Prosthetics workshops and science venues need a working below-elbow prosthetic hand and forearm for the right side, with a display stand. Each workshop fits an arm to one wearer, sets its control to that person's muscle signals, and puts it on show between sessions. The fitter needs access to the controller and its basic settings without opening the arm. The wearer must be able to put it on without surgery, pick up small things, close the hand round uneven objects and carry a bag without running down the battery. On the stand, visitors should see clean white and black surfaces, moving joints and few loose wires.

The arm is used in dry rooms. The other hand may set the wrist. The battery must come out without tools. It is a middle-priced product, far below a clinical powered arm, so cost matters but appearance does too.

The maker is a small robotics firm with printing, machining, sheet-metal and electronics benches, and outside suppliers for moulding, casting, springs, textiles, finishing and catalogue parts.

| Need | Target or limit |
|---|---|
| Volume | 40 a year |
| Residual limb | 62 to 70 mm across |
| Arm with battery | at most 750 g |
| Arm and stand | at most 1.8 kg |
| Arm length, fingers straight | at most 460 mm |
| Stand footprint | at most 400 by 210 mm |
| Bag carried when worn | 2 kg, on a handle up to 20 mm thick, with no motor holding it |
| Fingertip pinch | 0.2 kg |
| Fingers from open to shut | within 0.6 s |
| Wrist adjustment | at least 75° turn and 25° tilt each way |
| Supply | removable battery, 7.2 V nominal |
| Mount | 1/4-20 UNC camera thread |
| Sideways push on the stand, 200 mm up | 4 N without tipping |

---

**1. Two grips set the loads**

The bag weighs 20 N. Hung at the end of the 36 mm first finger segments, it asks 20 × 0.036 = 0.72 N m of the knuckles. With the bag 110 mm ahead of the tilt axis, the wrist sees 20 × 0.11 = 2.2 N m. The pinch is 2 N at the index pad. Because the middle joint is linked to the knuckle, I estimate an effective lever of 107 mm, so the index needs 0.21 N m.

**2. Three motors in the palm**

Four standard servos side by side would fill 4 × 20 = 80 mm of an 86 mm palm and weigh about 220 g. Motors in the forearm, pulling cords, would add at least 40 mm to a 415 mm arm, and the cords would have to cross both wrist axes. I use three servos in the palm: one for the index, one for the other three fingers and one for the thumb. The two finger servos weigh about 75 g together.

**3. An index strong enough to pinch**

A 0.25 N m standard servo gives only 0.125 N m at half stall, which is too little if it drives the knuckle directly. An 18-tooth pinion and a sector of a 33-tooth wheel, module 1, give 0.25 × 33/18 × 0.95 = 0.435 N m at stall and 0.217 N m rated. The servo turns 165° for 90° at the knuckle, within its 180°. A torsion spring softens first contact; after 15° a hard stop makes the pinch rigid.

**4. Three fingers that carry a bag with the motor idle**

The 0.45 N m micro servo could not hold 0.72 N m directly. It turns a 12.5 mm crank, whose rod pushes a stepped cross shaft and three 16 mm levers. When shut, the crank rests on a stop 4° past dead centre. The rod then passes 11.4 mm from the knuckle axis and carries 720 / 11.4 = 63 N, and the servo carries none of it. The crank turns on a steel sleeve in an aluminium plate, so the servo shaft passes torque only.

Each lever closes its finger through a spring with 25° of travel. Fingers can therefore stop separately on an uneven object, and the crank can still lock while a handle holds them at 65°. The price is that a finger can give by up to 25° before its hard stop takes the bag.

**5. Middle joints and thumb**

A crossed link in each finger bends the middle joint as the knuckle bends, so no motor sits in the finger. The thumb swings 90° on its own micro servo, with a steel pin opposite the horn to share the side load. Its second hinge is set by hand over 40°, held by four disc springs pressing with 145 N.

**6. A wrist that locks**

A powered tilt would need nine times the torque of the standard servo. The wrist is set by hand in 30° steps instead.

- **Turn:** ±90°. A sprung slider wedges its tooth into a notched disc at 8°, which takes out the play.
- **Tilt:** ±30°. Twelve 2 mm dowels stand at 6 mm radius. Each carries 2.2 / (12 × 0.006) = 31 N.

The wires pass through a 9 mm bore on the turn axis, and a stop peg keeps them from winding up.

**7. One forearm for limbs of 62 to 70 mm**

The socket is a trough lined with 2 mm foam, 70 mm across inside. A padded tongue on a hook-and-loop strap sinks on to thinner limbs, so the fitter needs no second socket. The muscle sensor is an infrared element on its own elastic band. It stays on the skin while the socket shifts, and its lead has a free loop for taking the arm off.

A 7.2 V camera battery lies between socket and wrist under a magnetic hatch. The board's converter gives 5 V at 3 A; the servos draw 1 + 1.2 + 0.6 = 2.8 A if all stall. A USB opening and four buttons on the back of the hand serve the fitter without opening the arm.

**8. Printed nylon, reamed where it turns**

There are 46 different nylon shapes and 40 arms a year, too few to pay for moulds. All are laser-sintered PA12: dyed black, left white inside, or sanded and painted white where they show. Sintered bores are too rough for pivots, so they are printed under size, then drilled and reamed. Pins are tight in one piece and 0.03 to 0.1 mm free in the other.

The pads must grip, so they are nitrile rubber, pressed in a two-part mould. Foams are laser-cut, and springs are coiled from steel wire.

**9. A stand heavy enough to take a push**

The plate is 355 × 182 × 5 mm aluminium, about 866 g. A turned post and a bought ball head join it to a brass 1/4-20 insert in the wrist cuff. The post stands 32 mm from the rear edge, so the closing fingers stay over the plate even with the hand tilted 30° toward the palm. The common centre of mass lies about 62 mm inside that edge: 1.6 × 9.81 × 62 / 200 = 4.9 N tips it. With the hand tilted 30° toward that edge, I estimate a lever of 55 mm, and 4.3 N is enough.

**Making**

- Sinter the nylon, dye or paint most of it, then ream the pivot bores in a jig.
- Melt the threaded insert into the cuff.
- Laser-cut the crank plate, drill and ream it, and press in the sleeve.
- Laser-cut, chamfer and countersink the base plate; turn the post; powder-coat both.
- Buy servos, battery, contacts, switch, jack, pins, screws, disc springs, straps and ball head.

**Assembly and service**

1. Build each finger with its link, spring, driver, covers and base.
2. Fit the index servo in the palm frame, slide in the fingers and screw on the palm shell.
3. Fit the crank plate, rod and cross shaft, then the finger servo, thumb and main board. Clamp the thumb's lead.
4. Put the yoke through the cuff; add disc, slider, springs and forearm frame.
5. Fit contacts, switch and jack. Pin the hand to the yoke, add the tilt lock, then lay and tie the wires.
6. Close the back of the hand. Fit lower shell, socket with sensor, upper shell, battery and hatch.
7. Screw the arm to the stand.

The back cover comes off with three screws to reach the board.

**Check against the brief**

- **Volume:** no nylon part needs a mould, but 40 a year means an arm about every nine days. The printing, painting and assembly hours for one have yet to be added up.
- **Limb of 62 to 70 mm:** met by size, with 70 mm inside and a tongue that sinks 9 mm on to the thinnest limb; comfort, and the socket's hold under the bag, to be tested.
- **Arm mass:** estimated at 650 g; to be weighed.
- **Total mass:** about 1.61 kg with plate 866 g, post 41 g and head 50 g; to be weighed.
- **Length:** met, 415 mm of the 460 allowed.
- **Footprint:** met, 355 × 182 mm within 400 × 210.
- **2 kg bag:** the lock is estimated to engage on handles up to about 25 mm; to be tested. On thicker handles it can't lock, the servo would have to hold near its stall torque, and the rating doesn't apply. The controller backs the servo off to half of that, so the bag can drop, and the board needs a buzzer that sounds when the servo's current shows a grip without the lock. Its place on the board, its output from the controller and the current that sets it off have to be worked out.
- **0.2 kg pinch:** to be tested. The index just reaches 2 N, with 0.217 N m rated against 0.21 on an estimated lever. Should it fall short, the index needs a stronger servo. It presses in a plane 17 mm beside the thumb's swing axis, so the thumb's servo has to hold at most 2 × 0.017 = 0.034 N m of its rated 0.08. In the side grip the thumb presses across its swing and gives only 0.08 / 0.045 = 1.8 N rated. It holds more only briefly, toward stall.
- **Closing time:** 90 / 186 = 0.48 s for the index and 143 / 350 = 0.41 s for the others at rated speed; to be tested with the springs fitted.
- **Wrist:** met, ±90° turn for the 75° asked and ±30° tilt for 25°.
- **Battery and mount:** met, 7.2 V without tools, and 1/4-20.
- **Push on the stand:** 4.9 N with the wrist straight, but only about 4.3 N with the hand tilted back; the margin is thin, so to be tested. If it tips too easily, the plate must reach further behind the post; the footprint leaves 28 mm for that.
- **Look on the stand:** white shells and black frames hide most wires. The thumb servo's blue case and short lead lie in the open bay at the thumb's root, so they need a black cover, which isn't in the model yet.
- **Cost:** not costed; parts, finishing and labour have to be priced before release, to compare with a clinical powered arm.

Other trade-offs remain. If a finger is blocked near its open end while the servo stalls, the small noses that lift it see an estimated 45 MPa, close to what the nylon bears. The controller therefore reads each servo's current and backs a blocked one off to half its stall current, and so to about half that stress, since the fuses guard only against shorts. The arm has no seals, and the rocker switch is its only stop. Switching off leaves locked fingers shut round a caught hand, so the crank needs a release worked by hand without power. Its place and force have to be worked out, so that a knock can't drop a bag.

The model that follows still lacks the buzzer, the hand release and the thumb servo's cover. No arm should be worn or shown before all three are fitted and tried. The 0.2 kg pinch must be tried before any arm is delivered.

design.py (build123d, millimetres) builds the pieces and their assembly, and ends with product, the parts list, where each made piece names the folder of its shop programs. Its other words: bodies: what moves as one, the first standing still; joins: how the copies of a body hold; joints: a tree, each at 0 in the pose drawn; after: joints that move first; stops: copies that meet at the end of a range; loops: pins that close a linkage; couples: gears, screws, belts and cables; springs: their two ends; cables: drawn only; order: each copy with the way it comes from, and how far; show: about six seconds of the product at work; along: threaded on before the wire is fixed; in_place: wound, tied or threaded where it sits; carries: the load of its use; yearly: how many are made in a year; spec: the ratings, loads, sizes and flows of such a product; drives: what moves each axis; tools: tool points with their payload; harnesses: wires and cables with their ends, holds and runs, cut to length. Part 1 of 4:

FILE: design.py
"""A printed below-elbow prosthesis, right hand, on its display stand.

The arm's frame: X from wrist to fingertips, Y toward the thumb, Z out of the back of the hand.
"""
import math
from bisect import bisect
from functools import cache
from itertools import accumulate, pairwise

from build123d import *


ADD, CUT, KEEP = Mode.ADD, Mode.SUBTRACT, Mode.INTERSECT
FAR = 300

# Fits of sintered nylon
GAP, SLIDE, SEAT = 0.3, 0.2, 0.1  # between pieces that pass each other; on each side of a guide; between pieces that are screwed together
PIN, SHAFT, STOUT, PIVOT = 2, 3, 4, 5  # link, middle joint and lock pins; knuckle pins, cross shaft and crank pin; lock stem; wrist and thumb pivots
KNURL_L, KNURL_H, KNURL_RIDGES = 2, 0.04, 12  # one end of each pin, so that it can't creep out of the nylon
TIGHT, CLOSE, EASY, FREE = -0.03, 0.03, 0.07, 0.1  # reamed bores, on the pin's diameter
PILOT, CLEAR, HEAD = 1.6, 2.3, 4  # 2 mm tapping screws
LEAD_IN, SPRING_BACK = 0.3, 0.01  # nylon closes a little behind the reamer
LAND = 0.7  # left where a sloping wall runs out

# Stand
PLATE_X, PLATE_Y, PLATE_T = (-150, 205), (-150, 32), 5
PLATE_CHAMFER = 0.5  # all round, on both faces
POST_D, POST_H = 18, 59
HEAD_D, BALL_D, BALL_Z, STUD_H, PLATFORM_D = 25, 18, 24, 22, 16
TRIPOD, TRIPOD_PITCH, TRIPOD_L = 6.35, 1.27, 7  # 1/4-20 UNC, ISO 1222
TRIPOD_X, TRIPOD_Y = 2, -36
INSERT_HOLE, INSERT_D, INSERT_WAIST, INSERT_L = 8, 8.6, 7.3, 8  # heat-set insert: its hole as printed; its size over the knurls and in the grooves
INSERT_KNURLS, INSERT_BAND = (0, 3), 1.5
ARM_RISE, ARM_ROLL = 24, 4

# Fingers: x along the segment, z toward its back
PITCH, INDEX_Y = 20, 33
KNUCKLE_X = {"index": 98, "middle": 106, "ring": 98, "little": 90}
FINGER_Y = {name: INDEX_Y - k * PITCH for k, name in enumerate(KNUCKLE_X)}
COUPLED, STAGGER = ("middle", "ring", "little"), KNUCKLE_X["ring"] - KNUCKLE_X["little"]
TRAVEL, INDEX_BEND, THREE_BEND = 90, 45, 43
FIRST_L, MIDDLE_L, TIP_L, TIP_BEND = 36, 28, 13, 10
ROOT_R, FIRST_R, JOINT_R, RING_R, TIP_R = 8.2, 9, 8.7, 8.6, 7.2
COVER_T, STRIPE, RING_W, PAD_X, PAD_Z = 1.2, 1.2, 3, 6, -0.5
FLAT, FORK, CHANNEL, BASE_W = 7, 4.4, 2.1, 9.8  # half widths
TONGUE = FORK - GAP
HUB_R, EYE_R, LINK_T, LINK_W = 3.8, 2.3, 3.6, 4
WEB_Z, WEB_FACE = 5.2, 60  # the back of the channel: its underside, and the slope of its rear face
ANCHOR = {"index": (6.3, -140), "middle": (6.9, -90), "ring": (6.7, -150), "little": (6.7, -150)}  # link pins about the knuckle
ELBOW = (6, 140)  # link pin about the middle joint
LINK_BELLY, LINK_WAIST, LINK_FLARE = (7.5, -2.7, 3.3), (20, 0.1, 3.3), (9, 15)  # the ring link's deep side view, and where its broad root tapers
ANCHOR_RELIEF = (4.1, -5.2, 3)  # the end of the anchors' way under the first segment's ears
COVER_SCREW_X, TIP_SCREW_X, BRIDGE_AT, BRIDGE_R = 20, 9, (24.5, -4.8), 1.2
LEVER_R, LEVER_OPEN, LEVER_HUB_R, SHOULDER_L, COIL_ROOM, SLEEVE_R = 16, 138, 3.7, 11, 2.3, 3
NOSE_L, NOSE_ROOT_R = 8.5, 3.5  # the noses that lift a finger open
OVERSTRETCH, LEDGE_X = 3, -4  # a finger that is pushed back meets a ledge of its base so far past straight; that ledge's front
YIELD, INDEX_YIELD = 25, 15  # spring travel before the hard stop: the drive shuts and locks while a handle keeps the three fingers at 65 degrees
WIRE, COIL_R, COIL_PITCH, COIL_TURNS, LEG, PRELOAD = 0.8, 2.35, 0.83, 4, 9, 23  # 23 N mm and 530 MPa at first touch, 48 N mm and 1105 MPa after 25 degrees
BASE_BACK, FOOT_TOP, KERB_W, KERB_H = -10.7, -4, 1.8, 1.4  # a kerb on the palm's floor locates each foot
CROSS_FOOT = (-15.1, -BASE_W, BASE_W)
FEET = {"index": [(-28.3, 2, 7.2)], "middle": [(-18.7, -BASE_W, -1.1), (-18.7, 7.7, PITCH - FLAT - GAP), CROSS_FOOT], "ring": [(-28.3, -BASE_W, -3.8), CROSS_FOOT]}  # rear end and sides
FOOT_SCREWS = {"index": [(-13.3, 4.6), (-25.7, 4.6)], "middle": [(-15.5, -6.5), (-15.5, 10)], "ring": [(-14, -6.4), (-25.7, -6.4), (-12.7, 6.4)]}
FEET["little"], FOOT_SCREWS["little"] = FEET["ring"], FOOT_SCREWS["ring"]

# Servos: z along the shaft, z = 0 on top of the case
BIG_L, BIG_W, BIG_H, BIG_HOLES, BIG_EAR, BIG_SPLINE = 40, 20, 36, (48, 10), (-9.5, -7), 5.9  # standard servo
MICRO_L, MICRO_W, MICRO_H, MICRO_HOLES, MICRO_EAR, MICRO_SPLINE = 23, 11.5, 24, 28, (-8.5, -6.5), 4.8  # micro servo
GROMMET, GROMMET_Z = (2, 6, 4), 3 - BIG_H  # the standard servo's lead leaves the end face at its shaft, near the bottom
HORN_Z, HORN_D, HORN_L, BIG_HORN_Z, BIG_HORN_D, BIG_HORN_L = (0.6, 3.2), 7, 7, (1.4, 4.6), 8.4, 5
MODULE, PINION_TEETH, SECTOR_TEETH, BACKLASH, GEAR_W = 1, 18, 33, 0.2, 5.6  # tooth counts
GEAR_CENTRES = MODULE * (PINION_TEETH + SECTOR_TEETH) / 2

# Drive of the three fingers: the rod pushes the cross shaft beside its middle lever
CRANK_AT, CRANK_R, CRANK_T, CRANK_HUB_R, HORN_SEAT = (46, 8), 12.5, 6, 5.6, 4.6
TOGGLE = 4
ROD_T, ROD_R, ROD_BOW, ROD_CHEEK, ROD_NECK, CRANK_PIN_L = 4, 3.5, (10.5, -3.6), 2.3, (13, 27), 10
ROD_Y = FINGER_Y["ring"] - FORK
ROD_SLOT = (HORN_Z[0] - CRANK_T - SLIDE, SLIDE)
ROD_FORK = (ROD_SLOT[0] - ROD_CHEEK, ROD_SLOT[1] + ROD_CHEEK)
BUSH_D, BUSH_BORE, BUSH_L, BUSH_PRESS = 7, 5, 5, 0.02  # the steel sleeve on which the crank turns
CRANK_PLATE_T, CRANK_PLATE_R, CRANK_PLATE_Z, CRANK_PLATE_HOLES = 2.5, 5.8, (-4.7, 8), [(-16.8, -1.5), (-16.8, 4.5)]  # about the crank's axis
SADDLE_T, CRANK_PAD_T = 4.2, 6.5

# Palm: rows of x, y0, y1, z0, z1, fullness (back, palm side), widest line
PALM = [(23, -25, 25, -14, 16, (3, 2.6), 0), (28, -36, 31, -19, 23, (3.5, 2.8), 0), (36, -42, 36, -22, 28, (4.5, 2.8), 0),
        (50, -45, 40, -22, 28, (4.5, 3), 0), (70, -42, 44, -19, 27, (4.5, 4), 0), (88, -39, 45, -18, 25, (5, 5), 0), (112, -38, 44, -15, 21.5, (5, 5), 0)]
PALM_WALL, HEEL_X, SPLIT_Z, FLOOR_Z, FRONT, LIP, BROW = 1.6, (24, 26.5), 2, (-12.5, -10.5), -10, 5.5, 2
THENAR = [(22, -6), (29, -3), (37, -4), (47, -8), (60, -5), (71, 4), (75, 14), (75, 24), (77, 36), (77, 50)]
RIBS = [([(72, 23), (84, 23), (98, 23)], 1.8), ([(66, 3), (84, 3), (98, 3)], 3), ([(43, -6), (49, -11), (57, -16), (66, -18), (78, -17.5), (90, -17)], 2.4)]
SHELL_SCREWS, SHELL_BOSS_D, SOLE_Z, STEP_Z = [(52, -27), (65.5, -26.6), (65, -12)], 5.5, -15.5, -8.5  # the floor is thicker under the shell and at the heel
COVER_POSTS = [(29.5, -20), (71, -33.5), (51, 35)]
VENT_X, VENT_W, VENTS = 60, 2.4, [(-7, 19), (-13, 16), (-19, 9)]  # slots in the back cover: y, length
CLAMP_AT, LEAD_X, LEAD_D = (32.7, 2.6), 29.3, 2.6  # the screw of the clamp on the thumb servo's lead; that lead

# Main board
BOARD_T, BOARD_Z = 1.6, 15  # 5 free below it for the 4.3 high capacitor; 8.5 above it at the module's USB socket, which stands 7 high
BOARD = [(38.5, -7), (85, -7), (85, 9), (93, 11.5), (93, 18.5), (86, 22), (86, 31), (66, 31), (62, 36), (56.5, 36), (54.5, 31), (41, 31), (30.5, 21), (30.5, 12), (38.5, 12)]
BOARD_HOLES = [(34, 15.5), (88, 15), (59, 33)]
BUTTONS, BUTTON_D, BUTTON_L, SKIRT_H = [(54 + 8 * k, 7) for k in range(4)], 5, 9.8, 3
KEY_H, KEY_CLICK, KEY_PLAY = 2.5, 0.15, 0.5  # PTS810 tactile switch: height and travel; the free play of its cap
BUTTON_H = KEY_H + KEY_PLAY
KEYS, KEY_TRAVEL = ("calibrate", "oppose", "freeze", "reverse"), KEY_PLAY + KEY_CLICK
USB_X, USB_Z, USB_W = 40, 18, 12
MODULE_AT, POWER_SOCKET, SENSOR_SOCKET, HEADERS = (63, 20.5), (47.7, -2.3), (44.8, 6.6), [(55 + 9 * k, 1.8) for k in range(3)]

# Thumb: x along the swing axis, y away from it
SWING_AT, SWING, SWING_RANGE, THUMB_SERVO_X = (16, -21.5), 30, 90, 46
HUB_AT, HUB_DISC_R, HUB_CHEEK_R, HUB_BOSS, HUB_SEAT_Z, HUB_Z = (65, 23), 8, 10, 6, 4.8, (-7, -4, 3.6, 6.4)
HUB_SCREW_R, HUB_SCREWS, HUB_WALL, THUMB_RANGE = 11, (197, 250, 303), (182, 318), (-30, 10)
THUMB_KNUCKLE, THUMB_RISE, THUMB_TIP_RISE, THUMB_TWIST = (84, 40), 32, 14, 18
THUMB_R, THUMB_JOINT_R, THUMB_TIP_R, THUMB_TIP_L = 11.5, 10, 5.8, 20
BARREL_D, LUG_X, BRACKET_WINDOW = 11, (68.5, 74.2), (51, 58, 7, 15)
STACK, STACK_D, STACK_BORE, STACK_T, STACK_PITCH = 4, 12.5, 6.2, 0.35, 0.5  # DIN 2093 C disc springs in series as fitted: 145 N, which holds 0.5 N m
STACK_Z = HUB_Z[2] - STACK * STACK_PITCH

# Wrist
TILT_X, TILT_R, TILT_RANGE, TURN_RANGE, STEP = 15, 8.5, 30, 90, 30
LUG_Y, CAP_T, YOKE_R, YOKE_X, COLLAR_R, COLLAR_X = (14, 19), 4.4, 22, (3.8, 6), 20, 0.8
CUFF_X, POCKET_X, SPIGOT_D, CABLE_BORE, CABLE_WAY = (-10, 3.5), -3, 21, 9, (-6.3, 0.5)
DISC_R, DISC_T, DISC_GRIP, NOTCH_W, NOTCH_DEEP, PUSH = 13.5, 6.4, 4.5, 2.4, 2.3, 3
WEDGE, WEDGE_Y, WEDGE_Z, TAKE_UP = 8, 15.5, (-14, -10), 0.3  # tooth and slider wedge tight at a self-locking angle, with travel left for wear
LOCK_R, LOCK_PINS, LOCK_PIN_L = 6, range(STEP // 2, 360, STEP), 12  # a dowel fills every hole at every step: 2.2 N m puts 31 N and 4.5 MPa on each
CARRIER_R, CARRIER_Y, TILT_PUSH = 8.4, (5.9, 9.4), 4.2
STEM_Y, STEM_L, KNOB_D, TILT_SPRING_D, TILT_SPRING_L, TILT_SPRING_Y = 6.4, 22, 8, 5.4, 8, 17.4
PIVOT_L, PIVOT_SCREW_Y, PIVOT_SCREW_ANGLE = 12, -9, -70
PEG_R, PEG_HALF = (8.5, 11.5), 25
LOCK_SPRING_D, LOCK_SPRING_WIRE, LOCK_SPRING_L, LOCK_SPRING_Y = 4, 0.4, 12, 19.5
SLIDER_X, SLIDER_R, SLIDER_W, SLIDER_TOP = (-9.7, -3.3), 16.4, 10, 29

# Forearm: rows as for the palm
FOREARM = [(-236, -47, 37, -42, 42, 2.2), (-222, -49, 38, -42, 42, 2.2), (-205, -51, 39, -42.5, 42.5, 2.2), (-188, -52, 41, -43, 43, 2.2),
           (-165, -49, 43, -43, 43, 2.2), (-130, -42, 41, -40, 40, 2.2), (-95, -36, 38, -33, 33, 2.2), (-62, -31, 34, -27, 27, 2.2),
           (-32, -30, 32, -25, 25, 2.2), (6, -33, 33, -25, 25, 2.2)]
ARM_WALL = 2
SEAM = [(-240, 16.5, 0.8), (-178, 13, 1.2), (-138, 10.5, 1.8), (-97, 6, 2.4), (-59, 0.5, 3), (-33, -2.5, 3), (8, -5.5, 3.2)]  # x, y, width
RIM_UPPER = [(-168, 50), (-176, 40), (-190, 36), (-206, 30.5), (-215, 23), (-213, 15)]
RIM_LOWER = [(-213, 15), (-221, 10), (-225, 1), (-222, -12), (-216, -26), (-209, -40), (-199, -58)]
CREASE = [(-214, 29), (-205, 24.4), (-195, 19.8), (-185, 17.4), (-178, 14.2), (-174.8, 8), (-173.9, 0)]  # x, z: half the relief for the elbow's crease, which leaves the rim 1 thick
SEAM_TAB, SEAM_STEP = ((-100, 0.9), (-94, 0.9)), ((-160, -0.7), (-134, 0))  # the lower shell reaches into the seam: x, and how far past its middle
SEAM_END_R = 5
SEAM_SCREWS_X, BACK_SCREWS = (-49, -90), [(-5, 13), (-5, -14), (-162, 21), (-162, -30)]
BATTERY, BATTERY_AT, BATTERY_SLIDE = (71, 38.4, 20.5), (-41, 1.5, -8), 5.5  # NP-F550; the middle of its lower front edge
TRAY_T, BULKHEAD_X, HATCH_X, MAGNETS_X, MAGNET_Z = 2.2, (-126, -117.8), (-127, -34.5), (-121.8, -39.2), 19
SCOOP_X, SCOOP_R, HATCH_Z = -102, 13, 12  # at the finger scoops the hatch reaches down the sides and leaves 15 beside the battery
CONSOLE_T, CONSOLE_X = 2.4, (-24, -20)  # cheeks beside the switch, and their struts to the tray's walls
SWITCH_AT, JACK_AT, ARM_TIE, WRIST_TIE = (-21.5, -1, 24), (-88, -25.5, -6), (-24, 0, -3), (22, -2.9, -1.8)

# Socket, for a residual limb 62 to 70 across; angles run about its axis from the thumb's side
LIMB_R, LIMB_Y, CUP_X, CUP_END_R, CUP_T, FOAM_T = 35, -3.5, (-206, -147), 26, 2.4, 2
LINER_R = LIMB_R + FOAM_T
CUP_R = LINER_R + CUP_T
TONGUE_HALF, TROUGH_EDGE, TROUGH_END = 24, 31, -161  # the tongue rides on the strap in the trough's opening, and sinks 9 on to the thinnest limb
STRAP_X, STRAP_W, STRAP_T, STRAP_END = -181, 20, 1, -10
STRAP_WAY = (STRAP_X - STRAP_W / 2 - 0.5, STRAP_X + STRAP_W / 2 + 0.5)
STRAP_BRIDGE, STRAP_BAR, STRAP_SLOT, STRAP_BAR_T = (54, 66), (80, 94), 4, 1.9  # the strap runs down inside the wall, to bars at the limb's widest
KEEPER, KEEPER_T = (12, 18), 1.3  # the tongue's belt loops
LINER_FROM, LINER_ANGLE, LINER_L, LINER_X, TONGUE_PAD_ANGLE, TONGUE_PAD_L = 47, 98, 57, CUP_X[0] + 1.5, 2 * TONGUE_HALF, 36
CHANNEL_HALF, CHANNEL_R, CHANNEL_END, ARCH_X = 34, 43.3, -140, (-199, -183)  # the way of the sensor and its lead, and the arch that spans it
LEAD_TIE = (-190, 226, 42.8)  # x, angle and radius of the bridge to which that lead is tied

# Muscle sensor: it is worn on the limb by its own band, and lies loose in the socket
SENSOR_AT, SENSOR_CASE, SENSOR_BAR, BAND_W, BAND_T = (-186, -45.4), (22, 18, 6.6), (10.8, 13), 16, 1.2
SENSOR_BOARD, SENSOR_BOARD_T = (17, 13), 0.8
SENSOR_LEAD_D, SENSOR_CLAMP_X, SENSOR_CLAMP = 2, 17.5, (6, 14, 1.8)


# ---------------------------------------------------------------- lofted skins
def section(x, y0, y1, z0, z1, n, mid):
    """The outline across X at x: y0 to y1 wide at height mid, z0 to z1 high. n (above, below): 2 an ellipse, 6 nearly square."""
    y, half, edges = (y0 + y1) / 2, (y1 - y0) / 2, []
    for high, power in zip((z1 - mid, z0 - mid), n):
        turns = [k * math.pi / 400 for k in range(401)]
        rise = [abs(math.sin(t)) ** (2 / power) if 0 < k < 400 else 0 for k, t in enumerate(turns)]
        fine = [Vector(x, y + half * math.copysign(abs(math.cos(t)) ** (2 / power), math.cos(t)), mid + high * r) for t, r in zip(turns, rise)]
        run = [0, *accumulate((b - a).length for a, b in zip(fine, fine[1:]))]
        spots = [(bisect(run, s := run[-1] * k / 12) - 1, s) for k in range(1, 12)]
        points = [fine[0], *(fine[i] + (fine[i + 1] - fine[i]) * ((s - run[i]) / (run[i + 1] - run[i])) for i, s in spots), fine[-1]]
        ways = [Vector(0, 0, way * high).normalized() * (run[-1] / 12) for way in (1, -1)]
        edges.append(Edge.make_spline(points, ways, parameters=list(range(13)), scale=False))
    return Wire(edges)


def even(rows):
    """Rows at even steps, on curves that pass through the given ones and never overshoot them: a loft through uneven sections bulges."""
    flat = [(*r[:5], *(r[5] if isinstance(r[5], tuple) else (r[5], r[5])), r[6]) for r in rows]
    steps = [math.hypot(b[0] - a[0], max(abs(v - u) for u, v in zip(a[1:5], b[1:5]))) for a, b in zip(flat, flat[1:])]
    rates = [[(v - u) / h for u, v in zip(a, b)] for a, b, h in zip(flat, flat[1:], steps)]
    slopes = [rates[0], *([2 * p * q / (p + q) if p * q > 0 else 0 for p, q in zip(a, b)] for a, b in zip(rates, rates[1:])), rates[-1]]
    out, count = [], min(max(round(sum(steps) / 15), 20), 40)
    for i in range(count):
        s, k = i * sum(steps) / (count - 1), 0
        while k < len(steps) - 1 and s > steps[k]:
            s, k = s - steps[k], k + 1
        t, h = s / steps[k], steps[k]
        r = [(1 + 2 * t) * (1 - t) ** 2 * a + t * (1 - t) ** 2 * h * p + t * t * (3 - 2 * t) * b + t * t * (t - 1) * h * q for a, b, p, q in zip(flat[k], flat[k + 1], slopes[k], slopes[k + 1])]
        out.append((*r[:5], (r[5], r[6]), r[7]))
    return out


def body(rows, wall):
    """A smooth solid along X through the rows, less wall all round."""
    rows = [(*r[:6], r[6] if len(r) > 6 else 0) for r in rows]

    def slope(k, i):
        a, b = rows[max(k - 1, 0)], rows[min(k + 1, len(rows) - 1)]
        return (b[i] - a[i]) / (b[0] - a[0])
    inset = [(r[0], *(r[i] + wall * math.hypot(1, slope(k, i)) * (1 if i % 2 else -1) for i in range(1, 5)), *r[5:]) for k, r in enumerate(rows)]
    return Solid.make_loft([section(*r) for r in even(inset)])


@cache
def palm_skin(wall=0):
    return body(PALM, wall)


@cache
def arm_skin(wall=0):
    return body(FOREARM, wall)


@cache
def on_skin(skin, x, y, side=1, sunk=0.3):
    """A screw's place square to the skin, on its back (side 1) or its palm side (-1)."""
    point, normal = max(skin().find_intersection_points(Axis((x, y, 0), (0, 0, side))), key=lambda hit: side * hit[0].Z)
    normal *= math.copysign(1, normal.Z * side)
    return spot(point - normal * sunk, normal)


# ---------------------------------------------------------------- sketches and features
def polar(r, angle, about=(0, 0)):
    return about[0] + r * math.cos(math.radians(angle)), about[1] + r * math.sin(math.radians(angle))


def heading(a, b):
    return math.degrees(math.atan2(b[1] - a[1], b[0] - a[0]))


def corner(a, b, c):
    """The angle between the sides a and b of a triangle."""
    return math.degrees(math.acos((a * a + b * b - c * c) / (2 * a * b)))


def spot(point, out):
    """The place of a screw or pin; its z points out of the work."""
    return Location(Plane(point, z_dir=out))


def outline(*corners):
    """A face whose edge runs anticlockwise through points (x, y) and round circles (x, y, r)."""
    discs = [(c[:2], c[2] if len(c) > 2 else 0) for c in corners]
    pairs = list(zip(discs, discs[1:] + discs[:1]))
    normals = [heading(a, b) - math.degrees(math.acos((r - s) / math.dist(a, b))) for (a, r), (b, s) in pairs]
    edges = []
    for k, ((a, r), (b, s)) in enumerate(pairs):
        before, after = normals[k - 1], normals[k]
        if r:
            edges.append(Edge.make_three_point_arc(polar(r, before, a), polar(r, before + (after - before) % 360 / 2, a), polar(r, after, a)))
        edges.append(Edge.make_line(polar(r, after, a), polar(s, after, b)))
    return Face(Wire(edges))


def disc(centre, r):
    return Pos(*centre) * Face(Wire.make_circle(r))


def panel(x0, x1, y0, y1, r):
    return outline((x0 + r, y0 + r, r), (x1 - r, y0 + r, r), (x1 - r, y1 - r, r), (x0 + r, y1 - r, r))


def fan(centre, r, start, end):
    a, m, b = (polar(r, angle, centre) for angle in (start, (start + end) / 2, end))
    return Face(Wire([Edge.make_line(centre, a), Edge.make_three_point_arc(a, m, b), Edge.make_line(b, centre)]))


def curved(*runs):
    """A face bounded by a spline through each run of points, and straight lines from run to run."""
    edges = []
    for run, following in zip(runs, runs[1:] + runs[:1]):
        if len(run) > 1:
            edges.append(Edge.make_spline([Vector(*p) for p in run]))
        if run[-1] != following[0]:
            edges.append(Edge.make_line(run[-1], following[0]))
    return Face(Wire(edges))


def ribbon(points, width):
    """A strip of even width along a spline."""
    line = Edge.make_spline([Vector(*p) for p in points])
    sides = [[tuple(line @ (k / 12) + (line % (k / 12)).cross(Vector(0, 0, side * width / 2))) for k in range(13)] for side in (1, -1)]
    return curved(sides[0], sides[1][::-1])


def upright(face, z0, z1, mode=ADD):
    """Extrudes a sketch of (x, y)."""
    extrude(Pos(0, 0, z0) * face, z1 - z0, (0, 0, 1), mode=mode)


def across(face, y0, y1, mode=ADD):
    """Extrudes a sketch of (x, z)."""
    extrude(Pos(0, y0, 0) * (Plane.XZ * face), y1 - y0, (0, 1, 0), mode=mode)


def along(face, x0, x1, mode=ADD):
    """Extrudes a sketch of (y, z)."""
    extrude(Pos(x0, 0, 0) * (Plane.YZ * face), x1 - x0, (1, 0, 0), mode=mode)


def block(x0=-FAR, x1=FAR, y0=-FAR, y1=FAR, z0=-FAR, z1=FAR, mode=ADD, at=Location()):
    with Locations(at * Pos(x0, y0, z0)):
        Box(x1 - x0, y1 - y0, z1 - z0, align=Align.MIN, mode=mode)


def boss(d, z0, z1, at=Location(), mode=ADD, top=None):
    """A cylinder along the z of a place; a cone if its top has another diameter."""
    with Locations(at * Pos(0, 0, (z0 + z1) / 2)):
        if top is None:
            Cylinder(d / 2, z1 - z0, mode=mode)
        else:
            Cone(d / 2, top / 2, z1 - z0, mode=mode)


def pilot_holes(places, length):
    for place in places:
        boss(PILOT, -length - 0.7, 0, place, CUT)


def clearance_holes(places, depth, room=3):
    for place in places:
        boss(CLEAR, -depth, 0, place, CUT)
        boss(HEAD + 2 * GAP, 0, room, place, CUT)


def countersinks(places, depth, room=2):
    for place in places:
        boss(CLEAR, -depth, 0, place, CUT)
        boss(PIN, -1, 0, place, CUT, top=HEAD)
        boss(HEAD + 2 * SEAT, 0, room, place, CUT)


def pin_axis(x, z, y=0):
    """A place whose z runs along Y."""
    return Pos(x, y, z) * Rot(-90, 0, 0)


def bores(holes):
    """Bores (place, diameter, from, to) with a lead-in at each mouth."""
    for place, d, z0, z1 in holes:
        d -= SPRING_BACK
        boss(d, z0, z1, place, CUT)
        boss(d + 2 * LEAD_IN, z0, z0 + LEAD_IN, place, CUT, top=d)
        boss(d, z1 - LEAD_IN, z1, place, CUT, top=d + 2 * LEAD_IN)


def spindle(stations, less=0, taper=0):
    """A body of revolution about X through (x, radius), with a ball at each end; its side meets the front ball at the angle taper."""
    *points, b = [Vector(x, r - less) for x, r in stations]
    a, blend = points[0], Vector(*polar(b.Y, 90 - taper, (b.X, 0)))
    side = Edge.make_spline([*points, blend], [Vector(1, 0), Vector(*polar(1, -taper))])
    rear = Edge.make_three_point_arc((a.X - a.Y, 0), polar(a.Y, 135, (a.X, 0)), a)
    front = Edge.make_three_point_arc(blend, polar(b.Y, 45, (b.X, 0)), (b.X + b.Y, 0))
    half = Face(Wire([rear, side, front, Edge.make_line((b.X + b.Y, 0), (a.X - a.Y, 0))]))
    return Solid.revolve(Rot(-90, 0, 0) * half, 360, Axis.X)


def toothed(count, angles, hub=()):
    """Involute teeth of a 20 degree spur gear at these angles; a sector closes over the points of hub."""
    pitch_r = MODULE * count / 2
    base_r, root_r, tip_r = pitch_r * math.cos(math.radians(20)), pitch_r - 1.25 * MODULE, pitch_r + MODULE

    def half(r):
        involute = [math.tan(a) - a for a in (math.radians(20), math.acos(min(base_r / r, 1)))]
        return math.degrees((math.pi * MODULE - BACKLASH) / (4 * pitch_r) + involute[0] - involute[1])
    flank, runs = [base_r + (tip_r - base_r) * k / 4 for k in range(5)], []
    for a in angles:
        runs += [[polar(root_r, a - half(base_r) - 1)], [polar(r, a - half(r)) for r in flank],
                 [polar(r, a + half(r)) for r in flank[::-1]], [polar(root_r, a + half(base_r) + 1)]]
    return curved(*runs, *([p] for p in hub))


# ---------------------------------------------------------------- linkages and places
def link_length(name):
    return math.dist(polar(*ANCHOR[name]), polar(*ELBOW, (FIRST_L, 0)))


def linkage(name, bend):
    """For a bend of the knuckle: the bend of the middle joint, and the link's two pins on the first segment."""
    anchor, joint = polar(ANCHOR[name][0], ANCHOR[name][1] + bend), (FIRST_L, 0)
    angle = heading(joint, anchor) % 360 - corner(math.dist(joint, anchor), ELBOW[0], link_length(name))
    return ELBOW[1] - angle, anchor, polar(ELBOW[0], angle, joint)


def shaft_pin(name, bend=THREE_BEND):
    return polar(LEVER_R, LEVER_OPEN - bend, (KNUCKLE_X[name], 0))


SHUT = shaft_pin("ring", TRAVEL)
ROD_L = round(math.dist(CRANK_AT, SHUT) - CRANK_R, 1)
CRANK_LOCKED = heading(CRANK_AT, SHUT) + TOGGLE


def crank_angle(bend):
    """For a bend of the three levers; at the end of their travel the crank goes on over dead centre."""
    pin = shaft_pin("ring", bend)
    return CRANK_LOCKED if bend >= TRAVEL else heading(CRANK_AT, pin) - corner(math.dist(CRANK_AT, pin), CRANK_R, ROD_L)


def lock_pin(angle):
    return pin_axis(*polar(LOCK_R, angle, (TILT_X, 0)))


def between(a, b, y=0):
    """The place of a link that runs from pin a to pin b, both (x, z)."""
    return Pos(a[0], y, a[1]) * Rot(0, -heading(a, b), 0)


BEND = {name: THREE_BEND if name in COUPLED else INDEX_BEND for name in KNUCKLE_X}
KNUCKLE = {name: Pos(x, FINGER_Y[name], 0) for name, x in KNUCKLE_X.items()}
FIRST = {name: KNUCKLE[name] * Rot(0, bend, 0) for name, bend in BEND.items()}
OUTER = {name: FIRST[name] * Pos(FIRST_L, 0, 0) * Rot(0, linkage(name, bend)[0], 0) for name, bend in BEND.items()}
LINK = {name: FIRST[name] * between(*linkage(name, bend)[1:]) for name, bend in BEND.items()}
TIP = Pos(MIDDLE_L, 0, 0) * Rot(0, TIP_BEND, 0)
TIP_SCREW = spot((TIP_SCREW_X, 0, PAD_Z + SEAT), (0, 0, -1))
FIRST_SCREWS = [spot((COVER_SCREW_X, side * (FIRST_R - GAP), 0), (0, side, 0)) for side in (1, -1)]
OUTER_SCREWS = [spot((COVER_SCREW_X, side * (RING_R - 0.2), 0), (0, side, 0)) for side in (1, -1)]

INDEX_SERVO = pin_axis(KNUCKLE_X["index"] - GEAR_CENTRES, 0, INDEX_Y - TONGUE - BIG_HORN_Z[0])
PINION = INDEX_SERVO * Rot(0, 0, -INDEX_BEND * SECTOR_TEETH / PINION_TEETH)
FINGER_SERVO = Location(Plane((CRANK_AT[0], ROD_Y - CRANK_T, CRANK_AT[1]), (-1, 0, 0), (0, 1, 0)))
CRANK = FINGER_SERVO * Rot(0, 0, 180 - crank_angle(THREE_BEND))
CRANK_PLATE = Location(Plane((CRANK_AT[0], ROD_Y + SLIDE + CRANK_PLATE_T, CRANK_AT[1]), (1, 0, 0), (0, -1, 0)))
CRANK_PIN = polar(CRANK_R, crank_angle(THREE_BEND), CRANK_AT)
ROD = between(CRANK_PIN, shaft_pin("ring"), ROD_Y)
SHAFT_AT = {name: Pos(shaft_pin(name)[0], FINGER_Y[name], shaft_pin(name)[1]) for name in COUPLED}
THUMB_SERVO = Location(Plane((THUMB_SERVO_X, *SWING_AT), (0, -1, 0), (1, 0, 0)))
THUMB = Pos(0, *SWING_AT) * Rot(-SWING, 0, 0)
THUMB_HORN = Location(Plane((THUMB_SERVO_X, 0, 0), (0, 1, 0), (1, 0, 0)))
THUMB_FIRST = Pos(*THUMB_KNUCKLE) * Rot(0, 0, THUMB_RISE) * Rot(THUMB_TWIST - 90, 0, 0)
THUMB_TIP = Pos(*THUMB_KNUCKLE) * Rot(0, 0, THUMB_TIP_RISE) * Rot(THUMB_TWIST - 90, 0, 0)
HUB = Pos(*HUB_AT)
TILT = pin_axis(TILT_X, 0)
ON_X = Location(Plane.YZ)
LIMB = Pos(0, LIMB_Y, 0) * ON_X
SENSOR = pin_axis(SENSOR_AT[0], 0, SENSOR_AT[1])

BIG_EAR_HOLES = [Pos((BIG_W - BIG_L) / 2 + i * BIG_HOLES[0] / 2, k * BIG_HOLES[1] / 2, BIG_EAR[1]) for i in (1, -1) for k in (-1, 1)]
MICRO_EAR_X = [(MICRO_W - MICRO_L) / 2 + i * MICRO_HOLES / 2 for i in (1, -1)]
INDEX_SERVO_SCREWS = [INDEX_SERVO * BIG_EAR_HOLES[k] for k in (0, 2, 3)]
FINGER_SERVO_SCREWS = [FINGER_SERVO * spot((x, 0, MICRO_EAR[0]), (0, 0, -1)) for x in MICRO_EAR_X]
CRANK_PLATE_SCREWS = [CRANK_PLATE * spot((*hole, 0), (0, 0, -1)) for hole in CRANK_PLATE_HOLES]
THUMB_SERVO_SCREWS = [THUMB_SERVO * spot((x, 0, MICRO_EAR[0]), (0, 0, -1)) for x in MICRO_EAR_X]
BASE_SCREWS = {name: [spot((x, y, FLOOR_Z[0]), (0, 0, -1)) for x, y in FOOT_SCREWS[name]] for name in KNUCKLE_X}
PALM_SCREWS = [Pos(x, y, FLOOR_Z[1]) for x, y in SHELL_SCREWS]
BOARD_SCREWS = [Pos(x, y, BOARD_Z + BOARD_T) for x, y in BOARD_HOLES]
HUB_CAP_SCREWS = [Pos(*polar(HUB_SCREW_R, angle, HUB_AT), HUB_Z[3]) for angle in HUB_SCREWS]
HUB_SCREW = HUB * Pos(0, 0, HUB_Z[3] + 0.4)
THUMB_SCREWS = [THUMB_FIRST * spot((-11, 0, -THUMB_R + 0.7), (0, 0, -1)), THUMB_FIRST * Pos(-9, 0, THUMB_R - 0.4), THUMB_TIP * Pos(7, 0, THUMB_JOINT_R - 1.3)]
TILT_CAP_SCREWS = [pin_axis(8.3, side * 7.2, LUG_Y[1] + CAP_T - 1) for side in (1, -1)]
PIVOT_SCREW = Pos(TILT_X, PIVOT_SCREW_Y, 0) * Rot(0, 90 - PIVOT_SCREW_ANGLE, 0) * Pos(0, 0, PIVOT / 2 + 8)  # its tip locks the wrist pin
CLAMP_SCREW = spot((*CLAMP_AT, FLOOR_Z[0]), (0, 0, -1))
DISC_SCREWS = [spot((POCKET_X - SEAT - DISC_GRIP, *polar(7.5, angle)), (-1, 0, 0)) for angle in (30, 150, 270)]
CUFF_SCREWS = [spot((POCKET_X - 2, y, z), (1, 0, 0)) for y, z in ((26, 3), (-26, 3), (22, -11), (-22, -11))]
SOCKET_SCREWS = [spot((BULKHEAD_X[0] - 2, *polar(19, angle, (LIMB_Y, 0))), (-1, 0, 0)) for angle in range(45, 360, 90)]
CONTACT_SCREWS = [Pos(BATTERY_AT[0] + 4, BATTERY_AT[1] + side * 10, BATTERY_AT[2] + 3) for side in (1, -1)]
SENSOR_BOARD_Z, SENSOR_HOLE, SENSOR_PADS = 3.9, (-5.6, 0), (6, 0)
SENSOR_BOARD_SCREW = Pos(*SENSOR_HOLE, SENSOR_BOARD_Z + SENSOR_BOARD_T)
SENSOR_CLAMP_SCREWS = [spot((SENSOR_CLAMP_X, side * 4, 0), (0, 0, -1)) for side in (1, -1)]
SENSOR_OUTLINE = [(i * SENSOR_BOARD[0] / 2, k * SENSOR_BOARD[1] / 2) for i, k in ((-1, -1), (1, -1), (1, 1), (-1, 1))]

# Bores that are printed under size, then drilled and reamed in a jig: place, diameter, from, to
REAMED = {
    "first_segment": [(pin_axis(0, 0), SHAFT + FREE, -FLAT, FLAT), (pin_axis(FIRST_L, 0), PIN + TIGHT, -FLAT, FLAT)],
    "outer_segment": [(pin_axis(0, 0), PIN + FREE, -TONGUE, TONGUE), (pin_axis(*polar(*ELBOW)), PIN + TIGHT, -TONGUE, TONGUE)],
    "lever": [(pin_axis(*at), SHAFT + CLOSE, -TONGUE, TONGUE) for at in ((0, 0), polar(LEVER_R, LEVER_OPEN))],
    "index_sector": [(pin_axis(0, 0), SHAFT + CLOSE, -TONGUE, TONGUE)],
    "index_base": [(pin_axis(0, 0), SHAFT + TIGHT, FLAT + GAP, BASE_W), (pin_axis(*polar(*ANCHOR["index"])), PIN + TIGHT, LINK_T / 2 + GAP, BASE_W)],
    **{f"{name}_base": [(pin_axis(0, 0), SHAFT + TIGHT, -BASE_W, BASE_W), (pin_axis(*polar(*ANCHOR[name])), PIN + TIGHT, -half, half)]
       for name, half in (("middle", TONGUE), ("ring", BASE_W))},
    **{f"{name}_link": [(pin_axis(0, 0), PIN + FREE, -half, half), (pin_axis(link_length(name), 0), PIN + FREE, -LINK_T / 2, LINK_T / 2)]
       for name, half in (("index", LINK_T / 2), ("middle", LINK_T / 2), ("ring", FLAT))},
    "shaft_web": [(pin_axis(0, 0), SHAFT + TIGHT, FORK, PITCH - FLAT - GAP), (pin_axis(STAGGER, 0), SHAFT + TIGHT, FLAT + GAP, PITCH - FORK)],
    "short_web": [(pin_axis(x, 0), SHAFT + TIGHT, FORK, PITCH - FORK - ROD_T - GAP) for x in (0, STAGGER)],
    "crank": [(Location(), BUSH_D + FREE, HORN_Z[1] + SLIDE, CRANK_T), (Pos(CRANK_R, 0, 0), SHAFT + FREE, CRANK_T - ROD_T, CRANK_T)],
    "rod": [(pin_axis(0, 0), SHAFT + TIGHT, *ROD_FORK), (pin_axis(ROD_L, 0), SHAFT + FREE, -ROD_T, 0)],
    "thumb_bracket": [(ON_X, PIVOT + FREE, LUG_X[0] - 8, LUG_X[0] - GAP)],
    "thumb_core": [(HUB, HUB_BOSS + GAP, HUB_Z[1], STACK_Z)],
    "palm_frame": [(Pos(0, *SWING_AT) * ON_X, PIVOT + TIGHT, *LUG_X), (TILT * Rot(180, 0, 0), PIVOT + TIGHT, -CABLE_WAY[0], LUG_Y[0] - GAP),
                   (TILT, STOUT + FREE, CARRIER_Y[1], LUG_Y[0] - GAP), *((lock_pin(a), PIN + EASY, CARRIER_Y[1], LUG_Y[0] - GAP) for a in LOCK_PINS)],
    "wrist_yoke": [(TILT * Rot(180, 0, 0), PIVOT + CLOSE, *LUG_Y), (TILT, STOUT + FREE, LUG_Y[0], TILT_SPRING_Y),
                   *((lock_pin(a), PIN + EASY, *LUG_Y) for a in LOCK_PINS)],
    "tilt_button": [(Location(), STOUT + TIGHT, TILT_SPRING_Y + TILT_SPRING_L, STEM_Y + STEM_L)],
    "pin_carrier": [(TILT, STOUT + TIGHT, *CARRIER_Y), *((lock_pin(a), PIN + TIGHT, *CARRIER_Y) for a in LOCK_PINS)],
}
INDEX_LUG = (KNUCKLE_X["index"] - KNUCKLE_X["middle"], 0)
REAMED["middle_base"].append((pin_axis(*INDEX_LUG), SHAFT + CLOSE, FLAT + GAP, PITCH - FLAT - GAP))


# ---------------------------------------------------------------- fingers
FIRST_SKIN = [(0, ROOT_R), (FIRST_L / 2, FIRST_R), (FIRST_L, JOINT_R)]
MIDDLE_SKIN = [(0, JOINT_R), (MIDDLE_L / 2, JOINT_R + 0.1), (MIDDLE_L, RING_R)]
TIP_SKIN = [(0, RING_R - 0.5), (TIP_L / 2, TIP_R + 0.5), (TIP_L, TIP_R)]
SPRING_FACE = COIL_R + WIRE / 2


def cover_room(skin, profile, grow):
    """What the two half covers take of a segment."""
    with BuildPart() as core:
        add(spindle(skin, COVER_T + grow))
        block(y0=-FLAT, y1=FLAT, mode=KEEP)
    with BuildPart() as room:
        across(profile, -12, 12)
        block(y0=grow - STRIPE - SEAT, y1=STRIPE + SEAT - grow, mode=CUT)
        add(core.part, mode=CUT)
    return room.part


def first_cover_room(grow=0):
    return cover_room(FIRST_SKIN, outline((7.5 - grow, 10), (11.5 - grow, 3), (16 - grow, -10), (50, -10), (50, 10)), grow)


def middle_cover_room(grow=0):
    end = MIDDLE_L - 0.5 + grow
    return cover_room(MIDDLE_SKIN, outline((2 - grow, 10), (9.4 - grow, 3), (9.4 - grow, -10), (end - 1.5, -10), (end + 0.3, 10)), grow)


def first_hollows():
    """The open palm side of the channel, and the fork for the outer segment."""
    block(y0=-FORK, y1=FORK, z1=-5.5, mode=CUT)
    block(x0=FIRST_L - JOINT_R - GAP - SEAT, y0=-FORK, y1=FORK, mode=CUT)


def anchor_relief():
    """The link's anchor swings in it; it ends below the line in which the ears are pulled."""
    return outline((-10, 0), (-10, -10), (13, -10), ANCHOR_RELIEF)


def web_lip():
    """Where the web's sloping rear face meets its underside."""
    foot = polar(SPRING_FACE, WEB_FACE - 90)
    return polar((WEB_Z - foot[1]) / math.sin(math.radians(WEB_FACE)), WEB_FACE, foot)


def make_first_segment():
    with BuildPart() as segment:
        add(spindle(FIRST_SKIN))
        add(first_cover_room(SEAT), mode=CUT)
        block(y0=-FLAT, y1=FLAT, mode=KEEP)
        first_hollows()
        # Room for lever and spring; the spring's leg bears on the sloping rear face of the web
        foot = polar(SPRING_FACE, WEB_FACE - 90)
        across(outline((-10, -10), (21, -10), (21, -5.5), (13.5, -1.8), (13.5, WEB_Z), web_lip(), polar(14, WEB_FACE, foot), (-10, 11)), -FORK, FORK, CUT)
        # The link's channel, and a notch for the covers' bridge
        across(outline((13, -10), (30, -10), (30, 6.3), (24, 6.3), (18, WEB_Z), (13, WEB_Z)), -CHANNEL, CHANNEL, CUT)
        across(outline((*BRIDGE_AT, BRIDGE_R + 0.15), (BRIDGE_AT[0], -10, BRIDGE_R + 0.15)), -FLAT, FLAT, CUT)
        across(anchor_relief() - disc((0, 0), HUB_R), -10, 10, CUT)
        bores(REAMED["first_segment"])
        pilot_holes(FIRST_SCREWS, 7)
    return segment.part


def make_first_cover():
    with BuildPart() as cover:
        add(spindle(FIRST_SKIN))
        add(first_cover_room(), mode=KEEP)
        block(y0=0, mode=KEEP)
        first_hollows()
        block(y1=5.2, z1=0, mode=CUT)
        across(disc(BRIDGE_AT, BRIDGE_R), SEAT, 6.7)
        countersinks(FIRST_SCREWS[:1], 3)
    return cover.part


def make_first_cover_mirrored():
    with BuildPart() as cover:
        mirror(make_first_cover(), Plane.XZ)
    return cover.part


def make_outer_segment():
    with BuildPart() as segment:
        add(spindle(MIDDLE_SKIN))
        block(x0=RING_W, mode=CUT, at=TIP)
        add(middle_cover_room(SEAT), mode=CUT)
        # The tongue, between the ears of the first segment
        ear = outline((-10, -10), (8.2, -10), (8.2, 2.6), (0.4, 10), (-10, 10)) + disc((0, 0), 7.9)
        across(ear, TONGUE, 12, CUT)
        across(ear, -12, -TONGUE, CUT)
        across(outline((-10, -10), (2.4, -10), (2.4, 2), (-2.6, 6.6), (-10, 7.4)), -LINK_T / 2 - GAP, LINK_T / 2 + GAP, CUT)
        # The tang that carries the fingertip
        add(TIP * tang(0))
        bores(REAMED["outer_segment"])
        pilot_holes([*OUTER_SCREWS, TIP * TIP_SCREW], 6)
    return segment.part


def tang(grow):
    with BuildPart() as peg:
        block(RING_W - 1, TIP_SCREW_X + 3 + 3 * grow, -3 - grow, 3 + grow, 1, 5.1 + grow)
        chamfer(peg.faces().sort_by(Axis.X)[-1].edges(), 0.5)
    return peg.part


def make_middle_cover():
    with BuildPart() as cover:
        add(spindle(MIDDLE_SKIN))
        add(middle_cover_room(), mode=KEEP)
        block(y0=0, mode=KEEP)
        countersinks(OUTER_SCREWS[:1], 3)
    return cover.part


def make_middle_cover_mirrored():
    with BuildPart() as cover:
        mirror(make_middle_cover(), Plane.XZ)
    return cover.part


def make_fingertip():
    with BuildPart() as tip:
        add(spindle(TIP_SKIN))
        block(x1=RING_W, mode=CUT)
        block(x0=PAD_X, z1=PAD_Z, mode=CUT)
        add(tang(0.15), mode=CUT)
        countersinks([TIP_SCREW], 6.1)
    return tip.part


def make_finger_pad():
    with BuildPart() as pad:
        add(spindle(TIP_SKIN))
        block(x0=PAD_X + SEAT, z1=PAD_Z, mode=KEEP)
    return pad.part


def knuckle_on_link(name):
    """Where the knuckle pin lies beside the link when the finger is straight."""
    anchor = polar(*ANCHOR[name])
    return polar(ANCHOR[name][0], heading(anchor, (0, 0)) - heading(anchor, polar(*ELBOW, (FIRST_L, 0))))


def finger_link(name):
    """It bows under the knuckle's spring and over the middle joint's pin."""
    length, (u, v) = link_length(name), knuckle_on_link(name)
    bow = max(SPRING_FACE + GAP + LINK_W / 2 - v, 0.5)
    with BuildPart() as link:
        across(ribbon([(0, 0), (max(u, 6), -bow), (14, -0.7 * bow), (23, 0), (31, 0.4), (length, 0)], LINK_W), -LINK_T / 2, LINK_T / 2)
        for place, _, y0, y1 in REAMED[f"{name}_link"]:
            boss(2 * EYE_R, y0, y1, place)
        bores(REAMED[f"{name}_link"])
    return link.part


def make_index_link():
    return finger_link("index")


def make_middle_link():
    return finger_link("middle")


def make_ring_link():
    """It has the furthest to bow, so it is deep, and as broad as the lever where it passes under the knuckle."""
    length, (u, v), (broad, narrow) = link_length("ring"), knuckle_on_link("ring"), LINK_FLARE
    neck = (length - 5, GAP, EYE_R)
    with BuildPart() as link:
        across(outline((0, 0, EYE_R), LINK_BELLY, LINK_WAIST) + outline(LINK_WAIST, neck) + outline(neck, (length, 0, EYE_R)), -TONGUE, TONGUE)
        for side in (1, -1):
            upright(Rot(90 - 90 * side, 0, 0) * outline((broad, TONGUE), (narrow, LINK_T / 2), (FAR, LINK_T / 2), (FAR, TONGUE)), -10, 10, CUT)
        across(outline((u, v, SPRING_FACE + GAP), (LINK_WAIST[0], 2 * v), (v, u, SPRING_FACE + GAP)), -TONGUE, TONGUE, CUT)
        for y0, y1 in ((LINK_T / 2, TONGUE), (-TONGUE, -LINK_T / 2)):
            across(outline((u, v, LEVER_HUB_R + GAP), (narrow, -2.6), (narrow, 10), (v, u, LEVER_HUB_R + GAP)), y0, y1, CUT)
        boss(2 * EYE_R, -FLAT, FLAT, pin_axis(0, 0))
        bores(REAMED["ring_link"])
    return link.part


def opening_stop(side):
    """A ledge on the base's cheek. The step behind the finger's ear lands on it, long before the linkage could fold over its dead centre."""
    bracket = outline((BASE_BACK, 0), (BASE_BACK, FLOOR_Z[1]), (LEDGE_X, FOOT_TOP), (LEDGE_X, 0))
    across((Rot(0, 0, OVERSTRETCH) * anchor_relief() & bracket) - disc((0, 0), HUB_R + GAP), *sorted((side * FORK, side * BASE_W)))

def finger_base(name):
    cheek = outline((BASE_BACK, 2), (BASE_BACK, FLOOR_Z[1]), (0, FLOOR_Z[1] + 3.6, 3.6), (0, 0, 4.1))
    with BuildPart() as base:
        across(cheek, FLAT + GAP, BASE_W)
        for rear, y0, y1 in FEET[name]:
            upright(outline((rear + 1, y0 + 1, 1), (BASE_BACK + 1, y0), (BASE_BACK + 1, y1), (rear + 1, y1 - 1, 1)), FLOOR_Z[1], FOOT_TOP)
        if name == "index":
            # The gear passes on the inner side, so the link hangs beside a lug that runs back into the foot
            block(BASE_BACK, BASE_BACK + 2, y0, BASE_W, FLOOR_Z[1], -1)
            across(outline((BASE_BACK, -1), (BASE_BACK, FLOOR_Z[1]), (BASE_BACK + 2, FLOOR_Z[1]), (*polar(*ANCHOR[name]), EYE_R)), LINK_T / 2 + GAP, BASE_W)
            opening_stop(1)
        else:
            across(cheek, -BASE_W, -FLAT - GAP)
            block(BASE_BACK, BASE_BACK + 1.9, -BASE_W, BASE_W, FLOOR_Z[1], 2)
        if name == "ring":
            block(BASE_BACK + 0.7, 0, -FORK, FORK, z1=FOOT_TOP - 1, mode=CUT)  # room for the link's belly
            block(x1=BASE_BACK + 0.9, y0=-FLAT, y1=FLAT, z0=FOOT_TOP, mode=CUT)  # and for the index servo's lead
        if name == "middle":
            # The link hangs in a fork between the finger's ears; its pin is pressed in through the cheeks
            anchor = polar(*ANCHOR[name])
            across(outline((BASE_BACK, -2.3), (BASE_BACK, FLOOR_Z[1]), (-3, FLOOR_Z[1]), (*anchor, EYE_R)), -TONGUE, TONGUE)
            block(-3, y0=-CHANNEL, y1=CHANNEL, mode=CUT)
            for side in (1, -1):
                opening_stop(side)
                boss(PIN + 2 * GAP, *sorted((side * FLAT, side * BASE_W)), pin_axis(*anchor), CUT)
            # The inner bearing of the index knuckle
            across(outline((*INDEX_LUG, 3.6), (BASE_BACK - 2, FLOOR_Z[1]), (INDEX_LUG[0] + 4, FLOOR_Z[1])), BASE_W - 0.3, PITCH - FLAT - GAP)
        bores(REAMED[f"{name}_base"])
        pilot_holes(BASE_SCREWS[name], 9)
    return base.part


def make_index_base():
    return finger_base("index")


def make_middle_base():
    return finger_base("middle")


def make_ring_base():
    return finger_base("ring")


def driver_fork(heel, travel):
    """Two cheeks on the knuckle pin with the spring between them, joined by a heel (x, z, r) on which its first leg bears.
    Each cheek has a nose that lifts the finger open, and a shoulder that meets the whole rear face of its web when the spring's travel is used up."""
    slope = WEB_FACE + travel
    shoulder = polar(SHOULDER_L, slope, polar(SPRING_FACE, slope - 90))
    across(outline((0, 0, SPRING_FACE), shoulder, heel) + outline((0, 0, LEVER_HUB_R), heel), -TONGUE, TONGUE)
    # The nose is a short tooth: its root rises behind the web's lip, and its throat sweeps round the middle link's fork when the hand is shut
    root, throat, throat_r = polar(NOSE_ROOT_R, 90, web_lip()), (ANCHOR["middle"][0], 0), EYE_R + GAP
    nose = outline((0, 0), polar(LEVER_HUB_R - GAP, -40), polar(throat_r, 180, throat), (NOSE_L, 0), (NOSE_L, WEB_Z), web_lip(), root, (0, root[1]))
    across(nose - disc(root, NOSE_ROOT_R) - outline((*throat, throat_r), (NOSE_L, 0, throat_r)), -TONGUE, TONGUE)
    across(disc((0, 0), SPRING_FACE + GAP) + outline((-SPRING_FACE, 0.5), (-6, 0.5), (-6, -4), (17, -4), (17, 17), (-SPRING_FACE, 17)), -COIL_ROOM, COIL_ROOM, CUT)


def make_lever():
    """It bears on the knuckle pin with a land on each side of the spring, and on the cross shaft with its whole width."""
    with BuildPart() as lever:
        driver_fork((*polar(LEVER_R, LEVER_OPEN), SLEEVE_R + 0.2), YIELD)
        bores(REAMED["lever"])
    return lever.part


def make_index_sector():
    step = 360 / SECTOR_TEETH
    with BuildPart() as sector:
        across(toothed(SECTOR_TEETH, [180 + k * step for k in range(-1, 11)], [(0, 0)]), -TONGUE, GEAR_W - TONGUE)
        across(fan((0, 0), 10, 185, 330), -LINK_T / 2 - GAP, TONGUE, CUT)  # the link's anchor swings here
        driver_fork((-6, 5.5, 4), INDEX_YIELD)
        bores(REAMED["index_sector"])
    return sector.part


COIL_ANGLE = 360 * COIL_TURNS + 90 + WEB_FACE
COIL_L = COIL_PITCH * COIL_ANGLE / 360


def make_finger_spring():
    """A torsion spring about z: the first leg lies on the lever, the second on the web of the first segment."""
    with BuildPart() as spring:
        with BuildLine():
            coil = Helix(COIL_PITCH, COIL_L, COIL_R, lefthand=True)
            first = Line((COIL_R, LEG, 0), coil @ 0)
            Line(coil @ 1, coil @ 1 + Vector(*polar(LEG + 1, -90 - COIL_ANGLE)))
        with BuildSketch(Plane(first @ 0, z_dir=first % 0)):
            Circle(WIRE / 2)
        sweep(is_frenet=True)
    return spring.part


# ---------------------------------------------------------------- drives
def horn_outline(grow=0):
    return outline((0, 0, HORN_D / 2 + grow), (HORN_L, 0, 1.3 + grow))


def big_horn_outline(grow=0):
    long, wide = BIG_HORN_L + grow, 1.6 + grow
    return disc((0, 0), BIG_HORN_D / 2 + grow) + panel(-long, long, -wide, wide, 0.2) + panel(-wide, wide, -long, long, 0.2)


def make_index_pinion():
    with BuildPart() as pinion:
        upright(toothed(PINION_TEETH, [(k + 0.5) * 360 / PINION_TEETH for k in range(PINION_TEETH)]), BIG_HORN_Z[0], BIG_HORN_Z[0] + GEAR_W)
        upright(big_horn_outline(SEAT), *BIG_HORN_Z, CUT)
        boss(3.4, 0, 10, mode=CUT)
    return pinion.part


def make_crank():
    """It turns on a steel sleeve, which takes the rod's thrust. The horn floats in its pocket and only turns it."""
    with BuildPart() as crank:
        upright(outline((0, 0, CRANK_HUB_R), (CRANK_R, 0, ROD_R)), HORN_Z[0], CRANK_T)
        block(CRANK_R - SHAFT + GAP, z1=CRANK_T - ROD_T, mode=CUT)
        upright(horn_outline(SEAT) + outline((0, 0, HORN_D / 2 + GAP), (HORN_L + GAP, 0, 1.3)), HORN_Z[0], HORN_Z[1] + SLIDE, CUT)
        bores(REAMED["crank"])
    return crank.part


def make_crank_plate():
    """It carries the crank's sleeve and stands on the heel wall. The rod's fork stops under its nose."""
    tail, (low, high) = HEEL_X[1] - CRANK_AT[0], CRANK_PLATE_Z
    x, z = polar(CRANK_R, CRANK_LOCKED, (0, ROD_R))
    with BuildPart() as plate:
        with BuildSketch() as blank:
            add(outline((tail, low), (0, low), (0, z), (x + 2, z), (x + 2, high), (tail, high)))
            Circle(CRANK_PLATE_R)
            fillet([v for v in blank.vertices() if abs(v.Y) > 1], 0.8)
        extrude(amount=CRANK_PLATE_T)
        boss(BUSH_D - BUSH_PRESS, 0, CRANK_PLATE_T, mode=CUT)
        with Locations(*CRANK_PLATE_HOLES):
            Hole(CLEAR / 2)
    return plate.part


def make_rod():
    """Its fork holds the crank pin at both ends, and bows under the crank's hub when the hand is open."""
    front, fold = (ROD_L, 0, SLEEVE_R + 0.2), crank_angle(0) + 180 - heading(polar(CRANK_R, crank_angle(0), CRANK_AT), shaft_pin("ring", 0))
    (root, neck), knuckle = ROD_NECK, polar(-LEVER_R, LEVER_OPEN - TRAVEL - heading(CRANK_AT, SHUT), (ROD_L, 0))
    with BuildPart() as rod:
        across(outline((0, 0, ROD_R), (*ROD_BOW, ROD_R)) + outline((*ROD_BOW, ROD_R), front) - disc(knuckle, FLAT + GAP), *ROD_FORK)
        upright(outline((-10, ROD_FORK[0]), (root, ROD_FORK[0]), (neck, -ROD_T), (FAR, -ROD_T), (FAR, 0), (neck, 0), (root, ROD_FORK[1]), (-10, ROD_FORK[1])), -20, 20, KEEP)
        across(outline((0, 0, ROD_R + GAP), (*polar(CRANK_R, fold - 3), CRANK_HUB_R + GAP)), *ROD_SLOT, CUT)
        block(x1=ROD_R - 1, y0=ROD_SLOT[0], y1=ROD_SLOT[1], mode=CUT)
        bores(REAMED["rod"])
    return rod.part


def make_shaft_web():
    """One step of the cross shaft, from the ring finger's pin to the middle finger's."""
    with BuildPart() as web:
        for place, _, y0, y1 in REAMED["shaft_web"]:
            boss(2 * SLEEVE_R, y0, y1, place)
        across(outline((0, 0, SLEEVE_R), (STAGGER, 0, SLEEVE_R)), FLAT + GAP, PITCH - FLAT - GAP)
        bores(REAMED["shaft_web"])
    return web.part


def make_short_web():
    """The other step, from the little finger's pin to the ring finger's; the rod's eye lies beside it."""
    _, _, y0, y1 = REAMED["short_web"][0]
    with BuildPart() as web:
        across(outline((0, 0, SLEEVE_R), (STAGGER, 0, SLEEVE_R)), y0, y1)
        bores(REAMED["short_web"])
    return web.part


# ---------------------------------------------------------------- thumb
THUMB_SKIN = [(-27, THUMB_R), (-13, THUMB_R), (0, THUMB_JOINT_R - 0.4)]
THUMB_TIP_SKIN, THUMB_TAPER = [(1, THUMB_JOINT_R), (THUMB_TIP_L, THUMB_TIP_R)], 22
THUMB_BELLY_Z, THUMB_BACK_Z, THUMB_BACK_END, THUMB_FLARE = 2.5, 6.3, -25, 5
THUMB_PAD_X, THUMB_PAD_Z, THUMB_NAIL_Z, THUMB_BONE = -1, -2.5, 5.5, (5.2, 3)  # the bone in the pad: half widths at root and tip


def hub_outline():
    return disc(HUB_AT, HUB_CHEEK_R) + outline(*((*polar(HUB_SCREW_R, a, HUB_AT), 2.9) for a in HUB_SCREWS), (*HUB_AT, 3))
